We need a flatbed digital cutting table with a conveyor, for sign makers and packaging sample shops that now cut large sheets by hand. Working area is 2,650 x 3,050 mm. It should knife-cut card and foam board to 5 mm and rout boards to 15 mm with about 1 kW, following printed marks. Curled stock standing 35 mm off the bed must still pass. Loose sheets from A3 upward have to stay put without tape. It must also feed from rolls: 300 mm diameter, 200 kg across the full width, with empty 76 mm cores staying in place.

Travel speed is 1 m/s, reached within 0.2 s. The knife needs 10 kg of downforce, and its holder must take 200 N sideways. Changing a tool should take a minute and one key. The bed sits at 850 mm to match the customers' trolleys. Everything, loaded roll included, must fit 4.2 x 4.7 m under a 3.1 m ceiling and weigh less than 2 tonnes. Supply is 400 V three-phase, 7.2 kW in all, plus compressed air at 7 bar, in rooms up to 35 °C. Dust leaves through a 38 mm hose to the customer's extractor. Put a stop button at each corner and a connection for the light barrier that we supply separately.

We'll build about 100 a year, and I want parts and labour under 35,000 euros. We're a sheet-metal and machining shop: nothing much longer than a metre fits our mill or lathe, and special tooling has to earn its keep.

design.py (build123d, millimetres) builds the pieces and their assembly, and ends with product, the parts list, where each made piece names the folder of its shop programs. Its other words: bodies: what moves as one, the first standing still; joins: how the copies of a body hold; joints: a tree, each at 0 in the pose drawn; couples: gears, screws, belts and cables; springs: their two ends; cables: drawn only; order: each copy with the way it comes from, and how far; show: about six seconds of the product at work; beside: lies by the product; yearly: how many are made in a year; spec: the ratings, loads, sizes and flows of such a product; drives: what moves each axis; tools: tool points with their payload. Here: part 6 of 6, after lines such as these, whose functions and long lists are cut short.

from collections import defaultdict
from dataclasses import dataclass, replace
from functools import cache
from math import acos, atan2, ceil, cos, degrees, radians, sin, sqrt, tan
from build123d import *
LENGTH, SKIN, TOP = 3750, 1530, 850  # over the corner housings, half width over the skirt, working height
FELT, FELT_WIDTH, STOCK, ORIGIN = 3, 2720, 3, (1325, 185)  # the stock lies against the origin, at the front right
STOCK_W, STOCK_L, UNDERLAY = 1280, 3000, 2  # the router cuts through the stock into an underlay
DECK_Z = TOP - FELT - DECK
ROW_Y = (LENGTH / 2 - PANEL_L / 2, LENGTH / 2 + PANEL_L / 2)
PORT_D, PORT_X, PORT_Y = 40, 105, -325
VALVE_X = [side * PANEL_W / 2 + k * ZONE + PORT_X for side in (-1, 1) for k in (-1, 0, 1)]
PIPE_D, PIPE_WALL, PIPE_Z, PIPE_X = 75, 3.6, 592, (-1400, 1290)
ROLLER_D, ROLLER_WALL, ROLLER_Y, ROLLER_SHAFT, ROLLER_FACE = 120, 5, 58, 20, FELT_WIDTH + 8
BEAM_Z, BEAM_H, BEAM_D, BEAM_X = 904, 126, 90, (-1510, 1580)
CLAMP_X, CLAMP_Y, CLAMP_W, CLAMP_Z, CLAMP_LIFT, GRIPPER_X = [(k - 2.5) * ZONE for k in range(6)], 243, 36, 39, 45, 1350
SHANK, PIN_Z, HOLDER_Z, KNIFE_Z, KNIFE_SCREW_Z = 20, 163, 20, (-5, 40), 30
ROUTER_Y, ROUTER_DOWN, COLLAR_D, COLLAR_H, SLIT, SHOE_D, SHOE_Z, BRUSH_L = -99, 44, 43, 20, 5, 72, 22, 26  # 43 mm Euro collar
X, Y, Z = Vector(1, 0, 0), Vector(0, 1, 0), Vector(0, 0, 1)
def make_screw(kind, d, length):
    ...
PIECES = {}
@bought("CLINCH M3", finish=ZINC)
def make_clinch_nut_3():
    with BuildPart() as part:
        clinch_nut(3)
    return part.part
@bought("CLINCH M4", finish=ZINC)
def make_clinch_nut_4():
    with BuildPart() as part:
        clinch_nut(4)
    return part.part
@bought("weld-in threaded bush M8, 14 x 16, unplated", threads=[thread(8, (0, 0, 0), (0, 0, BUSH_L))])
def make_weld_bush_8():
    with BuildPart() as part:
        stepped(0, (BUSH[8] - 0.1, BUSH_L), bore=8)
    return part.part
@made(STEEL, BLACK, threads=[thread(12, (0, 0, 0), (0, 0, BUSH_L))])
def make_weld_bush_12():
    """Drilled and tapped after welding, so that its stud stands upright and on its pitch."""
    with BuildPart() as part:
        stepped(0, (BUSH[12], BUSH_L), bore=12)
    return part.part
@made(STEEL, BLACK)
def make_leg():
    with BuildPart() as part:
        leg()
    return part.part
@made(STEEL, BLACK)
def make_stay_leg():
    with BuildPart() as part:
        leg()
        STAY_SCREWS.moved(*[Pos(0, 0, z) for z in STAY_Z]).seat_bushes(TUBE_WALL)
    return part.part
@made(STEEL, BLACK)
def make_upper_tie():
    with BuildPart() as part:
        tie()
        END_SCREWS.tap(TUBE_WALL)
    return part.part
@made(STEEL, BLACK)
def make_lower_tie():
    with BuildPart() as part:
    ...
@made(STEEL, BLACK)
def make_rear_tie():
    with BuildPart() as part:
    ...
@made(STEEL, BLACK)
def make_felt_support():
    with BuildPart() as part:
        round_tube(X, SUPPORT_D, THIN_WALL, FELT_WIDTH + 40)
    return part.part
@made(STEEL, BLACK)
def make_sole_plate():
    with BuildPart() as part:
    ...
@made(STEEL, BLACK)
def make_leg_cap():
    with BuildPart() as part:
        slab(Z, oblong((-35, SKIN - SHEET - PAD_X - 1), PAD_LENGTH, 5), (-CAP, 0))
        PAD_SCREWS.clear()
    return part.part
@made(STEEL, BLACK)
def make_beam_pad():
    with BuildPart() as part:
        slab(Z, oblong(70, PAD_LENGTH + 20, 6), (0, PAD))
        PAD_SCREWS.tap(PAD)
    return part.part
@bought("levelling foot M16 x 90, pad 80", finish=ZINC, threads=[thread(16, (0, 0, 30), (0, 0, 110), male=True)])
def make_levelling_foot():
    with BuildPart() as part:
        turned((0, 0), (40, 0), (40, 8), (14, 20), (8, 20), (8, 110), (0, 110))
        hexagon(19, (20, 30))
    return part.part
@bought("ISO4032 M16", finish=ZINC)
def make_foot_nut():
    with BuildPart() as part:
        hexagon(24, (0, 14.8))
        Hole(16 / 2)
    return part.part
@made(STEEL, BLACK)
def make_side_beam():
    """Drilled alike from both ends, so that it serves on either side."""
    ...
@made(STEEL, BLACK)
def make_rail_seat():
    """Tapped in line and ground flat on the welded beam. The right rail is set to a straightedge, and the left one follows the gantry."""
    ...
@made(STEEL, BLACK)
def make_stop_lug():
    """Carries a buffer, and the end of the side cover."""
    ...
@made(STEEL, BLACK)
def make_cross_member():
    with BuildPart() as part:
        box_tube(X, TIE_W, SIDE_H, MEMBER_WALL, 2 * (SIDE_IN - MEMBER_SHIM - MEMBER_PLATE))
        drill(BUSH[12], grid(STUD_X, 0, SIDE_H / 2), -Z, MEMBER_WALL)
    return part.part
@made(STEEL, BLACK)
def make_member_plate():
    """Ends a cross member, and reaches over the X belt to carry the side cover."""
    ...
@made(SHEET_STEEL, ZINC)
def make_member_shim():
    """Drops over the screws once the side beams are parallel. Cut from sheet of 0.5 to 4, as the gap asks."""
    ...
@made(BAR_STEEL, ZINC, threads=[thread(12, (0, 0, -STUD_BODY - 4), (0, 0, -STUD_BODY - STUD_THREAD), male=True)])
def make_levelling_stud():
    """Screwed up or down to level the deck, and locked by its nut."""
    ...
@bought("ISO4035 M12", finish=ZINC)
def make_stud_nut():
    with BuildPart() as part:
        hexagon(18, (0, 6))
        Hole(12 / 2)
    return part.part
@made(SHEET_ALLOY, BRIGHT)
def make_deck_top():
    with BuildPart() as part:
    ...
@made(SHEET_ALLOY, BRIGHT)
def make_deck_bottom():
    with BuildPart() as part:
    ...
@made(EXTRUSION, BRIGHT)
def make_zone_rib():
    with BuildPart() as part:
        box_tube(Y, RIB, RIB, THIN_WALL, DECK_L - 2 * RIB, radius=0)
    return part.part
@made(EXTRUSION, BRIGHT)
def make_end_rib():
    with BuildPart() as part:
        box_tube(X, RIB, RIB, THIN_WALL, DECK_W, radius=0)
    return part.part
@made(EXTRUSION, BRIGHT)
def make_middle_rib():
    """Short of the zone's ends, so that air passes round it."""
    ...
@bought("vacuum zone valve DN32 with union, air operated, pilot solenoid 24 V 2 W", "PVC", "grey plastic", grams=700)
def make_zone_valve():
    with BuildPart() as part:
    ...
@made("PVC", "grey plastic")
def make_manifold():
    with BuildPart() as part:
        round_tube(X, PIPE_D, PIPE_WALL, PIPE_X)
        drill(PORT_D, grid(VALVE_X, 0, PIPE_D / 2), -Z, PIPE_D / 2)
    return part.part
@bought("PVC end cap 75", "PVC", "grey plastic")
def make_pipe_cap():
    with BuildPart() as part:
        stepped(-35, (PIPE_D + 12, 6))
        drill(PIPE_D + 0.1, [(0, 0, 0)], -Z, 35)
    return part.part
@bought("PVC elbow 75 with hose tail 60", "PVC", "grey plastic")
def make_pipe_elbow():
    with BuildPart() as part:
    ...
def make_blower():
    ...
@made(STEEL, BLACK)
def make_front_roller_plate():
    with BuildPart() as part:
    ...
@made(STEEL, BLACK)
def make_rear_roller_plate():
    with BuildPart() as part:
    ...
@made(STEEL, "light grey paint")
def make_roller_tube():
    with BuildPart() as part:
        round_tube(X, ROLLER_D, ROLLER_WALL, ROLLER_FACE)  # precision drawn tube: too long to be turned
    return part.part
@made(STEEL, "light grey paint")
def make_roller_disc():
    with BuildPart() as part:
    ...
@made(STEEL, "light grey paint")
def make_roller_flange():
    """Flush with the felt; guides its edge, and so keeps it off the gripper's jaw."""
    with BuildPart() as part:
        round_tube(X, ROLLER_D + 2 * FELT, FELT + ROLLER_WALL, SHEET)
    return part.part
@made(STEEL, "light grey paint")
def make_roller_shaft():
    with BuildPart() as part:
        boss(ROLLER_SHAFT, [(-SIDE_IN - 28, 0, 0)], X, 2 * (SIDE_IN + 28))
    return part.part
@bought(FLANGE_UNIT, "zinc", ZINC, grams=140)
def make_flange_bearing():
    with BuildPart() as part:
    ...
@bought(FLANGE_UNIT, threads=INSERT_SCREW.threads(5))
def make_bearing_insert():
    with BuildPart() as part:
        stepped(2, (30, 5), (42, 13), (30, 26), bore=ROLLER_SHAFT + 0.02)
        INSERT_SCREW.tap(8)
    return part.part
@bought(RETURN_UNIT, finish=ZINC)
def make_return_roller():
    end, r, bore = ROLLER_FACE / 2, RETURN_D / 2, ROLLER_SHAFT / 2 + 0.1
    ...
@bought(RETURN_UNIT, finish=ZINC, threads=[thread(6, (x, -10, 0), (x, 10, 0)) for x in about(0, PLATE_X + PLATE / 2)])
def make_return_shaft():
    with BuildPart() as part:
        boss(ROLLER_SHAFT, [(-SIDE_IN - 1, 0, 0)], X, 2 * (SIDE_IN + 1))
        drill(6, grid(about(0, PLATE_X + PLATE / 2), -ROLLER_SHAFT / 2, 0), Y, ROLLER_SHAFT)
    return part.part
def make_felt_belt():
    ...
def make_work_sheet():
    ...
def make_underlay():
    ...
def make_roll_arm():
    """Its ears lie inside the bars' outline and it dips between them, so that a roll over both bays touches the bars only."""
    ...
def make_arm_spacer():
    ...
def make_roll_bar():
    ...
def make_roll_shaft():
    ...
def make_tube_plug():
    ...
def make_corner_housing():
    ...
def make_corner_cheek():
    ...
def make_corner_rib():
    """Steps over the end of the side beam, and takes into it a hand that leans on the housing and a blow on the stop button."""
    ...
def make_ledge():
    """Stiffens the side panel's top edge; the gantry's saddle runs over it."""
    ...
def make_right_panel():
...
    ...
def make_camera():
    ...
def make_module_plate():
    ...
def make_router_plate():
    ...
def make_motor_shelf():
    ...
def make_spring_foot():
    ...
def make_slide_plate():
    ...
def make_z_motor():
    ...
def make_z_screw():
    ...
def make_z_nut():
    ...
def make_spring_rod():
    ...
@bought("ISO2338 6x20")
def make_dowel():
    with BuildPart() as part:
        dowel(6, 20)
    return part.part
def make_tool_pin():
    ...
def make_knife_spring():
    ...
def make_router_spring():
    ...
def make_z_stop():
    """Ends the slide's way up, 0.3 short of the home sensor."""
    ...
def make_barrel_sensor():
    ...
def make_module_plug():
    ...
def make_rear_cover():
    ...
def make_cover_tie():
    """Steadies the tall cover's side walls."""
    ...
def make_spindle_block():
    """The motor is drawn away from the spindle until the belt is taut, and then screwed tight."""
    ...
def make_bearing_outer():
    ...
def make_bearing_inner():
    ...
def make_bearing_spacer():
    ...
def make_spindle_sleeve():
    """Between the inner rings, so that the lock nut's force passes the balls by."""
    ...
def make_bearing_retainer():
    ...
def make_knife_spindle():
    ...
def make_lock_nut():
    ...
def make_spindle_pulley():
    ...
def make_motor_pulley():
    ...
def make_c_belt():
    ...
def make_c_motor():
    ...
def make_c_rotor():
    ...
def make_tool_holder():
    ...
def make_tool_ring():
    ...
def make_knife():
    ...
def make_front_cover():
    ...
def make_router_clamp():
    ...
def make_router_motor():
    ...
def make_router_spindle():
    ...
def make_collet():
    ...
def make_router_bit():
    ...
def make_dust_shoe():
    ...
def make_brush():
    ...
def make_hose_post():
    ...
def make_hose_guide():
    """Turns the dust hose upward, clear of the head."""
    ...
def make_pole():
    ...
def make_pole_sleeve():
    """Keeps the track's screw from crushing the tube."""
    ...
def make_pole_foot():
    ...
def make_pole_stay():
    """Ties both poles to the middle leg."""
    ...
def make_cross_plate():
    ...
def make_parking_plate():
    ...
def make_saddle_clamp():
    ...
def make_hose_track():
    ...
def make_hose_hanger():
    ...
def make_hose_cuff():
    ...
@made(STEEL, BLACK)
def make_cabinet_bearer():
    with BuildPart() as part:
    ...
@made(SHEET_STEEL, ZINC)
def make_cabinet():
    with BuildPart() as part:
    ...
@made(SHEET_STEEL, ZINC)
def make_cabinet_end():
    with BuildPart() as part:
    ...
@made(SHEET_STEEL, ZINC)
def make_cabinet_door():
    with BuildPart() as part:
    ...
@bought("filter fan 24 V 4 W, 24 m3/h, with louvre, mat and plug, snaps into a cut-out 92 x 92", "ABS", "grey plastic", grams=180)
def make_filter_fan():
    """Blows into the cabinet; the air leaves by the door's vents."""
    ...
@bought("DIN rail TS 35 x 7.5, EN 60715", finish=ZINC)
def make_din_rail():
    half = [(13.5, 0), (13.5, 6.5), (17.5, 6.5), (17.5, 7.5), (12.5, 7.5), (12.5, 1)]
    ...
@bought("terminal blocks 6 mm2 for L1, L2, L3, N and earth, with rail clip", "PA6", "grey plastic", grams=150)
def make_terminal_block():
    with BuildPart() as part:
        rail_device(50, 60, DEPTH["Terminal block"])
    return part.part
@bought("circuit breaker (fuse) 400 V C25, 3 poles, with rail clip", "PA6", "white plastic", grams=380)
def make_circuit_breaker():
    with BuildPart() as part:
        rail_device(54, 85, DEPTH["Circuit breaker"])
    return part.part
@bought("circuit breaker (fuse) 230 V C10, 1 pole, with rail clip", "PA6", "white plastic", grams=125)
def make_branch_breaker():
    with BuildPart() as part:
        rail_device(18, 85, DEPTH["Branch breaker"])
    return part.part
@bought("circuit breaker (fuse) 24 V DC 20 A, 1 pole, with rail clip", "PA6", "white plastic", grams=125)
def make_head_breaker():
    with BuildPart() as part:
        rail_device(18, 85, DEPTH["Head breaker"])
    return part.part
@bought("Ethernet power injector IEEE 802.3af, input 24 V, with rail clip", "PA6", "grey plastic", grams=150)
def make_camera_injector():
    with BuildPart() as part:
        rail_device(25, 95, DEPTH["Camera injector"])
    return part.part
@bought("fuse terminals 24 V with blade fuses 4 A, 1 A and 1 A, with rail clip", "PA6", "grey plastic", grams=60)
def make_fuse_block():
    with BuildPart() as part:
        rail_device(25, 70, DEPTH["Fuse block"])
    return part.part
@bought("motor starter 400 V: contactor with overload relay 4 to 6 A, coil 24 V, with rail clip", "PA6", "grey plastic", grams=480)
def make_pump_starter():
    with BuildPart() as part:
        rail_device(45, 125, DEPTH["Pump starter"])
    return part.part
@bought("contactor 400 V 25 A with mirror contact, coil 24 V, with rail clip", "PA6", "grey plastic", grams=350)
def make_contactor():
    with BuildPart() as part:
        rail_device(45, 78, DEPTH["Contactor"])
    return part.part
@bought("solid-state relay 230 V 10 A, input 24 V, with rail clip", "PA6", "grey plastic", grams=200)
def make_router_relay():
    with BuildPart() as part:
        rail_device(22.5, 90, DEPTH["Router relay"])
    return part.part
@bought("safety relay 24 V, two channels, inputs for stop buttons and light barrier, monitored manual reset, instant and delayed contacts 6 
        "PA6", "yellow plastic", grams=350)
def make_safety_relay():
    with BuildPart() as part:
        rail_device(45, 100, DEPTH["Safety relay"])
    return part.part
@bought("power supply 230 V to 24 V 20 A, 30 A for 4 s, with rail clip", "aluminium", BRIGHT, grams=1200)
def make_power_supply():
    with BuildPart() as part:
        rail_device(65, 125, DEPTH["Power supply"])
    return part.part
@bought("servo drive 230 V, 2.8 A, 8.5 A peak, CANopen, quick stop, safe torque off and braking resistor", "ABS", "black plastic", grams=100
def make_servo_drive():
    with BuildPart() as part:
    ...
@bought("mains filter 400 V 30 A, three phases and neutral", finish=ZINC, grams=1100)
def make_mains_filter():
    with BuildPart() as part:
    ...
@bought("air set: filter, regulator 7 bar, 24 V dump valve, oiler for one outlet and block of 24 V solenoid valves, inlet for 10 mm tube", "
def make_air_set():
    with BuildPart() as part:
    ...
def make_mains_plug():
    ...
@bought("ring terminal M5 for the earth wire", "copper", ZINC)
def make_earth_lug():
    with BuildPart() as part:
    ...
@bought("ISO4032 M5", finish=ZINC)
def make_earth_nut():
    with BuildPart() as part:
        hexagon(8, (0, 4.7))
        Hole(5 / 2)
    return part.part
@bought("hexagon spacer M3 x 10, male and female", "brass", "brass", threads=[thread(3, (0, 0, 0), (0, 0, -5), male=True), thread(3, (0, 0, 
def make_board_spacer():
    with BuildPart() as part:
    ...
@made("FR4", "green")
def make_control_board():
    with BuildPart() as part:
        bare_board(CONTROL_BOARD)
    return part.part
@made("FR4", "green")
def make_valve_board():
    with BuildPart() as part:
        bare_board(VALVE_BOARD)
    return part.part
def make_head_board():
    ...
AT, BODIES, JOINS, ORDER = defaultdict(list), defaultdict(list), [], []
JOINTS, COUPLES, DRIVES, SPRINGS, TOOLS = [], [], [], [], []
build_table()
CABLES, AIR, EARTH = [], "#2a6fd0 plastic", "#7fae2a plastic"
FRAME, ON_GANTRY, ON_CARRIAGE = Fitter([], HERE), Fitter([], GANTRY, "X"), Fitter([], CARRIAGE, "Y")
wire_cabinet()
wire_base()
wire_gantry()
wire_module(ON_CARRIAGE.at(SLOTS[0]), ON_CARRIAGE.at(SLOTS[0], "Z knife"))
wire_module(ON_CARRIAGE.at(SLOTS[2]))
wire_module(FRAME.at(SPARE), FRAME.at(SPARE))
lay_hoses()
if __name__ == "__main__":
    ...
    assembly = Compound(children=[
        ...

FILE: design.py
        AT["Carriage plate"][0] * make_carriage_plate(),  # Carriage plate-1
        AT["Belt block"][0] * make_belt_block(),  # Belt block-1
        AT["Y belt clamp"][0] * make_y_belt_clamp(),  # Y belt clamp-1
        AT["Carriage floor"][0] * make_carriage_floor(),  # Carriage floor-1
        AT["Buffer block"][0] * make_buffer_block(),  # Buffer block-1
        *[place * make_dovetail_seat() for place in AT["Dovetail seat"]],  # Dovetail seat
        AT["Head board"][0] * make_head_board(),  # Head board-1
        AT["Socket ledge"][0] * make_socket_ledge(),  # Socket ledge-1
        *[place * make_module_socket() for place in AT["Module socket"]],  # Module socket
        AT["Carriage housing"][0] * make_carriage_housing(),  # Carriage housing-1
        AT["Housing front"][0] * make_housing_front(),  # Housing front-1
        AT["Housing back"][0] * make_housing_back(),  # Housing back-1
        *[place * make_air_coupling() for place in AT["Air coupling"]],  # Air coupling
        *[place * make_coupling_nut() for place in AT["Coupling nut"]],  # Coupling nut
        *[place * make_chain_end() for place in AT["Chain end"]],  # Chain end
        *[place * make_chain_nut() for place in AT["Chain nut"]],  # Chain nut
        AT["Cable bush"][0] * make_cable_bush(),  # Cable bush-1
        AT["Camera housing"][0] * make_camera_housing(),  # Camera housing-1
        *[place * make_plunger_insert() for place in AT["Plunger insert"]],  # Plunger insert
        AT["Camera slide"][0] * make_camera_slide(),  # Camera slide-1
        AT["Camera"][0] * make_camera(),  # Camera-1
        *[place * make_slide_plunger() for place in AT["Slide plunger"]],  # Slide plunger
        AT["Camera knob"][0] * make_camera_knob(),  # Camera knob-1
        AT["Socket box"][0] * make_socket_box(),  # Socket box-1
        *[place * make_tool_socket() for place in AT["Tool socket"]],  # Tool socket
        AT["Router socket"][0] * make_router_socket(),  # Router socket-1
        *[place * make_socket_ring() for place in AT["Socket ring"]],  # Socket ring
        AT["Y belt"][0] * make_y_belt(),  # Y belt-1
        AT["Pulley guard"][0] * make_pulley_guard(),  # Pulley guard-1
        AT["Chain bracket"][0] * make_chain_bracket(),  # Chain bracket-1
        AT["Right hood"][0] * make_right_hood(),  # Right hood-1
        AT["Left hood"][0] * make_left_hood(),  # Left hood-1
        *[place * make_x_belt() for place in AT["X belt"]],  # X belt
        AT["Felt belt"][0] * make_felt_belt(),  # Felt belt-1
        AT["Front panel"][0] * make_front_panel(),  # Front panel-1
        AT["Rear panel"][0] * make_rear_panel(),  # Rear panel-1
        AT["Right panel"][0] * make_right_panel(),  # Right panel-1
        *[place * make_ledge() for place in AT["Ledge"]],  # Ledge
        AT["Cable gland"][0] * make_cable_gland(),  # Cable gland-1
        AT["Gland nut"][0] * make_gland_nut(),  # Gland nut-1
        AT["Reset gland"][0] * make_reset_gland(),  # Reset gland-1
        AT["Reset gland nut"][0] * make_reset_gland_nut(),  # Reset gland nut-1
        AT["Computer socket"][0] * make_computer_socket(),  # Computer socket-1
        *[place * make_panel_nut() for place in AT["Panel nut"]],  # Panel nut
        AT["Network socket"][0] * make_network_socket(),  # Network socket-1
        AT["Main switch"][0] * make_main_switch(),  # Main switch-1
        AT["Switch plate"][0] * make_switch_plate(),  # Switch plate-1
        AT["Switch handle"][0] * make_switch_handle(),  # Switch handle-1
        AT["Left panel"][0] * make_left_panel(),  # Left panel-1
        AT["Left tail panel"][0] * make_left_tail_panel(),  # Left tail panel-1
        AT["Right tail panel"][0] * make_right_tail_panel(),  # Right tail panel-1
        AT["Service hatch"][0] * make_service_hatch(),  # Service hatch-1
        AT["X chain tray"][0] * make_x_chain_tray(),  # X chain tray-1
        AT["Glide strip"][0] * make_glide_strip(),  # Glide strip-1
        AT["Gauge cover"][0] * make_gauge_cover(),  # Gauge cover-1
        *[place * make_side_cover() for place in AT["Side cover"]],  # Side cover
        *[place * make_tool_gauge() for place in AT["Tool gauge"]],  # Tool gauge
        *[place * make_corner_housing() for place in AT["Corner housing"]],  # Corner housing
        *[place * make_corner_rib() for place in AT["Corner rib"]],  # Corner rib
        *[place * make_corner_cheek() for place in AT["Corner cheek"]],  # Corner cheek
        *[place * make_stop_switch() for place in AT["Stop switch"]],  # Stop switch
        *[place * make_stop_button() for place in AT["Stop button"]],  # Stop button
        AT["Left gauge cover"][0] * make_left_gauge_cover(),  # Left gauge cover-1
        AT["X chain"][0] * make_x_chain(),  # X chain-1
        AT["Y chain"][0] * make_y_chain(),  # Y chain-1
        *[place * make_roll_arm() for place in AT["Roll arm"]],  # Roll arm
        *[place * make_roll_bar() for place in AT["Roll bar"]],  # Roll bar
        *[place * make_roll_shaft() for place in AT["Roll shaft"]],  # Roll shaft
        AT["Arm spacer"][0] * make_arm_spacer(),  # Arm spacer-1
        *[place * make_blower() for place in AT["Blower"]],  # Blower
        AT["Mains plug"][0] * make_mains_plug(),  # Mains plug-1
        AT["Reset box"][0] * make_reset_box(),  # Reset box-1
        AT["Reset button"][0] * make_reset_button(),  # Reset button-1
        AT["Hose cuff"][0] * make_hose_cuff(),  # Hose cuff-1
        *[place * make_pole_stay() for place in AT["Pole stay"]],  # Pole stay
        *[place * make_pole_foot() for place in AT["Pole foot"]],  # Pole foot
        *[place * make_pole() for place in AT["Pole"]],  # Pole
        *[place * make_pole_sleeve() for place in AT["Pole sleeve"]],  # Pole sleeve
        *[place * make_tube_plug() for place in AT["Tube plug"]],  # Tube plug
        AT["Cross plate"][0] * make_cross_plate(),  # Cross plate-1
        *[place * make_parking_plate() for place in AT["Parking plate"]],  # Parking plate
        *[place * make_saddle_clamp() for place in AT["Saddle clamp"]],  # Saddle clamp
        AT["Hose track"][0] * make_hose_track(),  # Hose track-1
        AT["Hose hanger"][0] * make_hose_hanger(),  # Hose hanger-1
        *[place * make_module_plate() for place in AT["Module plate"]],  # Module plate
        *[place * make_z_rail() for place in AT["Z rail"]],  # Z rail
        *[place * make_z_block() for place in AT["Z block"]],  # Z block
        *[place * make_slide_plate() for place in AT["Slide plate"]],  # Slide plate
        *[place * make_module_plug() for place in AT["Module plug"]],  # Module plug
        *[place * make_z_motor() for place in AT["Z motor"]],  # Z motor
        *[place * make_z_screw() for place in AT["Z screw"]],  # Z screw
        *[place * make_z_nut() for place in AT["Z nut"]],  # Z nut
        *[place * make_motor_shelf() for place in AT["Motor shelf"]],  # Motor shelf
        *[place * make_z_stop() for place in AT["Z stop"]],  # Z stop

        *[place * make_barrel_sensor() for place in AT["Barrel sensor"]],  # Barrel sensor
        *[place * make_spindle_block() for place in AT["Spindle block"]],  # Spindle block
        *[place * make_spring_foot() for place in AT["Spring foot"]],  # Spring foot
        *[place * make_spring_rod() for place in AT["Spring rod"]],  # Spring rod
        *[place * make_knife_spring() for place in AT["Knife spring"]],  # Knife spring
        *[place * make_knife_spindle() for place in AT["Knife spindle"]],  # Knife spindle
        *[place * make_bearing_outer() for place in AT["Bearing outer"]],  # Bearing outer
        *[place * make_bearing_inner() for place in AT["Bearing inner"]],  # Bearing inner
        *[place * make_spindle_sleeve() for place in AT["Spindle sleeve"]],  # Spindle sleeve
        *[place * make_bearing_spacer() for place in AT["Bearing spacer"]],  # Bearing spacer
        *[place * make_bearing_retainer() for place in AT["Bearing retainer"]],  # Bearing retainer
        *[place * make_spindle_pulley() for place in AT["Spindle pulley"]],  # Spindle pulley
        *[place * make_lock_nut() for place in AT["Lock nut"]],  # Lock nut
        *[place * make_c_motor() for place in AT["C motor"]],  # C motor
        *[place * make_c_rotor() for place in AT["C rotor"]],  # C rotor
        *[place * make_motor_pulley() for place in AT["Motor pulley"]],  # Motor pulley
        *[place * make_c_belt() for place in AT["C belt"]],  # C belt
        *[place * make_tool_holder() for place in AT["Tool holder"]],  # Tool holder
        *[place * make_tool_pin() for place in AT["Tool pin"]],  # Tool pin
        *[place * make_knife() for place in AT["Knife"]],  # Knife
        *[place * make_tool_ring() for place in AT["Tool ring"]],  # Tool ring
        *[place * make_front_cover() for place in AT["Front cover"]],  # Front cover
        *[place * make_rear_cover() for place in AT["Rear cover"]],  # Rear cover
        *[place * make_cover_tie() for place in AT["Cover tie"]],  # Cover tie
        AT["Underlay"][0] * make_underlay(),  # Underlay-1
        AT["Work sheet"][0] * make_work_sheet(),  # Work sheet-1
        AT["Router plate"][0] * make_router_plate(),  # Router plate-1
        AT["Router clamp"][0] * make_router_clamp(),  # Router clamp-1
        AT["Router spring"][0] * make_router_spring(),  # Router spring-1
        AT["Hose post"][0] * make_hose_post(),  # Hose post-1
        AT["Hose guide"][0] * make_hose_guide(),  # Hose guide-1
        AT["Router motor"][0] * make_router_motor(),  # Router motor-1
        AT["Router spindle"][0] * make_router_spindle(),  # Router spindle-1
        AT["Collet"][0] * make_collet(),  # Collet-1
        AT["Router bit"][0] * make_router_bit(),  # Router bit-1
        AT["Dust shoe"][0] * make_dust_shoe(),  # Dust shoe-1
        AT["Brush"][0] * make_brush(),  # Brush-1
        AT["Router plug"][0] * make_router_plug(),  # Router plug-1
        *[place * make_screw("Button", 3, 8) for place in AT["Button screw 3x8"]],  # Button screw 3x8
        *[place * make_screw("Button", 4, 6) for place in AT["Button screw 4x6"]],  # Button screw 4x6
        *[place * make_screw("Button", 4, 8) for place in AT["Button screw 4x8"]],  # Button screw 4x8
        *[place * make_screw("Button", 4, 10) for place in AT["Button screw 4x10"]],  # Button screw 4x10
        *[place * make_screw("Button", 4, 12) for place in AT["Button screw 4x12"]],  # Button screw 4x12
        *[place * make_screw("Button", 5, 10) for place in AT["Button screw 5x10"]],  # Button screw 5x10
        *[place * make_screw("Cap", 3, 6) for place in AT["Cap screw 3x6"]],  # Cap screw 3x6
        *[place * make_screw("Cap", 3, 8) for place in AT["Cap screw 3x8"]],  # Cap screw 3x8
        *[place * make_screw("Cap", 3, 12) for place in AT["Cap screw 3x12"]],  # Cap screw 3x12
        *[place * make_screw("Cap", 3, 16) for place in AT["Cap screw 3x16"]],  # Cap screw 3x16
        *[place * make_screw("Cap", 3, 30) for place in AT["Cap screw 3x30"]],  # Cap screw 3x30
        *[place * make_screw("Cap", 4, 8) for place in AT["Cap screw 4x8"]],  # Cap screw 4x8
        *[place * make_screw("Cap", 4, 10) for place in AT["Cap screw 4x10"]],  # Cap screw 4x10
        *[place * make_screw("Cap", 4, 12) for place in AT["Cap screw 4x12"]],  # Cap screw 4x12
        *[place * make_screw("Cap", 4, 16) for place in AT["Cap screw 4x16"]],  # Cap screw 4x16
        *[place * make_screw("Cap", 4, 25) for place in AT["Cap screw 4x25"]],  # Cap screw 4x25
        *[place * make_screw("Cap", 5, 10) for place in AT["Cap screw 5x10"]],  # Cap screw 5x10
        *[place * make_screw("Cap", 5, 12) for place in AT["Cap screw 5x12"]],  # Cap screw 5x12
        *[place * make_screw("Cap", 5, 14) for place in AT["Cap screw 5x14"]],  # Cap screw 5x14
        *[place * make_screw("Cap", 5, 16) for place in AT["Cap screw 5x16"]],  # Cap screw 5x16
        *[place * make_screw("Cap", 5, 20) for place in AT["Cap screw 5x20"]],  # Cap screw 5x20
        AT["Cap screw 5x25"][0] * make_screw("Cap", 5, 25),  # Cap screw 5x25-1
        *[place * make_screw("Cap", 5, 35) for place in AT["Cap screw 5x35"]],  # Cap screw 5x35
        *[place * make_screw("Cap", 6, 12) for place in AT["Cap screw 6x12"]],  # Cap screw 6x12
        *[place * make_screw("Cap", 6, 25) for place in AT["Cap screw 6x25"]],  # Cap screw 6x25
        *[place * make_screw("Cap", 6, 35) for place in AT["Cap screw 6x35"]],  # Cap screw 6x35
        *[place * make_screw("Cap", 6, 70) for place in AT["Cap screw 6x70"]],  # Cap screw 6x70
        *[place * make_screw("Cap", 6, 130) for place in AT["Cap screw 6x130"]],  # Cap screw 6x130
        *[place * make_screw("Cap", 8, 12) for place in AT["Cap screw 8x12"]],  # Cap screw 8x12
        *[place * make_screw("Cap", 8, 20) for place in AT["Cap screw 8x20"]],  # Cap screw 8x20
        *[place * make_screw("Cap", 8, 25) for place in AT["Cap screw 8x25"]],  # Cap screw 8x25
        *[place * make_screw("Cap", 8, 35) for place in AT["Cap screw 8x35"]],  # Cap screw 8x35
        *[place * make_screw("Cap", 8, 60) for place in AT["Cap screw 8x60"]],  # Cap screw 8x60
        *[place * make_screw("Cap", 10, 20) for place in AT["Cap screw 10x20"]],  # Cap screw 10x20
        *[place * make_screw("Flat", 3, 12) for place in AT["Flat screw 3x12"]],  # Flat screw 3x12
        *[place * make_screw("Flat", 4, 12) for place in AT["Flat screw 4x12"]],  # Flat screw 4x12
        *[place * make_screw("Flat", 5, 16) for place in AT["Flat screw 5x16"]],  # Flat screw 5x16
        *[place * make_screw("Flat", 5, 20) for place in AT["Flat screw 5x20"]],  # Flat screw 5x20
        *[place * make_screw("Flat", 6, 20) for place in AT["Flat screw 6x20"]],  # Flat screw 6x20
        *[place * make_screw("Flat", 6, 50) for place in AT["Flat screw 6x50"]],  # Flat screw 6x50
        *[place * make_screw("Set", 3, 4) for place in AT["Set screw 3x4"]],  # Set screw 3x4
        *[place * make_screw("Set", 4, 6) for place in AT["Set screw 4x6"]],  # Set screw 4x6
        *[place * make_screw("Set", 5, 5) for place in AT["Set screw 5x5"]],  # Set screw 5x5
        *[place * make_screw("Set", 5, 10) for place in AT["Set screw 5x10"]],  # Set screw 5x10
        *[place * make_screw("Tapping", 2.9, 9.5) for place in AT["Tapping screw 2.9x9.5"]],  # Tapping screw 2.9x9.5
    ])

KNIFE_DOWN, FEED = TOP + UNDERLAY + STOCK - BEAM_Z - KNIFE_Z[0], -300
CLAMPS_DOWN = {**{f"clamp {k}": UNDERLAY + STOCK - CLAMP_LIFT for k in range(1, 7)}, "gripper left": -CLAMP_LIFT, "gripper right": -CLAMP_LIFT}

product = {
    "name": "Flatbed digital cutting table 2650 x 3050 with conveyor",
    "yearly": 100,

    "pieces": PIECES,
    "bodies": dict(BODIES),
    "joins": JOINS,
    "joints": JOINTS,
    "couples": COUPLES,
    "drives": DRIVES,
    "springs": SPRINGS,
    "tools": TOOLS,
    # Rails
    #   Earth: from the terminals to lugs on the cabinet, the frame and the switch's panel; in the Y servo's cable to the gantry, in the router's to the carriage.
    #   Switched 400 V and 230 V, 19 A a phase at most: from the filter through both safety contactors in series to the two pump starters, and to a C10 breaker each
    #     for the three servo drives (2.8 A each, 8.5 A peak), the router relay (4.6 A) and the head's supply (2.5 A).
    #   24 V control, 20 A: power supply behind its own C10; fuses to the control board (1 A), the camera's injector with the cabinet's fan (1 A) and the safety relay (4 A), which feeds the valve board.
    #   24 V head, 20 A, 30 A peak: the second power supply and a 20 A breaker. Six motors and three tools take 19.5 A rated; the three fitted motors 22 A at their peaks.
    #   5 V, 1 A and 3.3 V, 0.5 A: regulators on the boards.
    # Stop circuit
    #   Four stop buttons and the light barrier: two channels of the safety relay; cable 5. It closes again only by the reset station's button; cable 6.
    #   At once it calls the drives' quick stop, vents the air by the dump valve and cuts the valve board: clamps and grippers rise, blowers, router and air tools stop.
    #   The light barrier keeps hands from the gantry and its belts; its socket is in the right panel. Its posts stand apart from the table and are left out
    # Loads and inputs
    #   X left, X right and Y servo with encoder: a drive each, on CAN from the control board; hybrid cable 9, that of Y through the X chain. No axis has a holding brake.
    #   Home switches X left, X right and Y, and both tool gauges: inputs of the control board; cable 4.
    #   Two blowers, 4.9 A each: a starter each, its coil on the valve board; cable 10.
    #   Twelve zone valves, 0.08 A each, and the air set's valves: valve board; a cable 5 to each row, and on from coil to coil.
    #   Head board: power cable 9 (2 x 4 mm2), and data cable 6 with CAN, both through the X and Y chain.
    #   Z and C motors (2.5 A; limited to 6 A and 10 A): six 35 V bridges of the head board; a 10 A plug and cable 3 each, and three contacts of the D-sub 25 to a lead.
    #   Their encoders, Z home and C index: inputs of the head board, a 0.5 A fuse to a slot; ribbon, D-sub 25, leads and flat flex.
    #   Three sockets for powered tools (1.5 A): head board, a 2 A fuse each; cable 3. Router: its relay; cable 7 through both chains to the fourth socket, and its own cord.
    #   The cabinet's fan, 0.17 A: on the injector's fuse, so that it runs whenever the main switch is on; cable 3, unplugged to take the door off.
    #   Camera: a shielded Ethernet cable 5 of its own through both chains to the injector, and on to its socket in the right panel, for the computer.
    "cables": CABLES,
    "order": ORDER,
    "beside": ["Blower-1", "Blower-2"],  # they stand on their own feet, joined to the table by hose and cable only
    "show": [
        {"move": {"Y": 350, "spindle": 2880}, "seconds": 0.5},
        {"move": {"Z router": ROUTER_DOWN}, "seconds": 0.3},
        {"move": {"X": -1600, "Y": 0}, "seconds": 1.7},
        {"move": {"Z knife": KNIFE_DOWN, "C": 90}, "seconds": 0.3},
        {"move": {"Y": 750}, "seconds": 0.8},
        {"move": {"C": 225}, "seconds": 0.2},
        {"move": {"X": -850, "Y": 0}, "seconds": 1.1},
        {"move": {"Z knife": 0, **CLAMPS_DOWN}, "seconds": 0.3},
        {"move": {"X": -850 + FEED, "sheet": FEED, "front roller": round(degrees(-FEED / (ROLLER_D / 2 + FELT)))}, "seconds": 0.7},
        {"move": {name: 0 for name in CLAMPS_DOWN}, "seconds": 0.3},
    ],
    "spec": {"grams": 1600000,
             "volts": 400, "watts": 7200,
             "flows": [{"of": "air", "bar": 0.25, "in": [VALVE_X[-1], y + PORT_Y, DECK_Z - 10], "out": [PIPE_X[0] - 50, y + PORT_Y, PIPE_Z - 80], "bore": 30}
                       for y in ROW_Y],  # suction, from the farthest zone of each row to its blower's hose
             "loads": [*[{"on": "Tool holder-2", "newtons": 200, "way": list(way)} for way in (X, Z)],
                       *[{"on": f"Roll shaft-{k}", "newtons": 500, "way": list(-Z)} for k in (1, 2)]]},
}
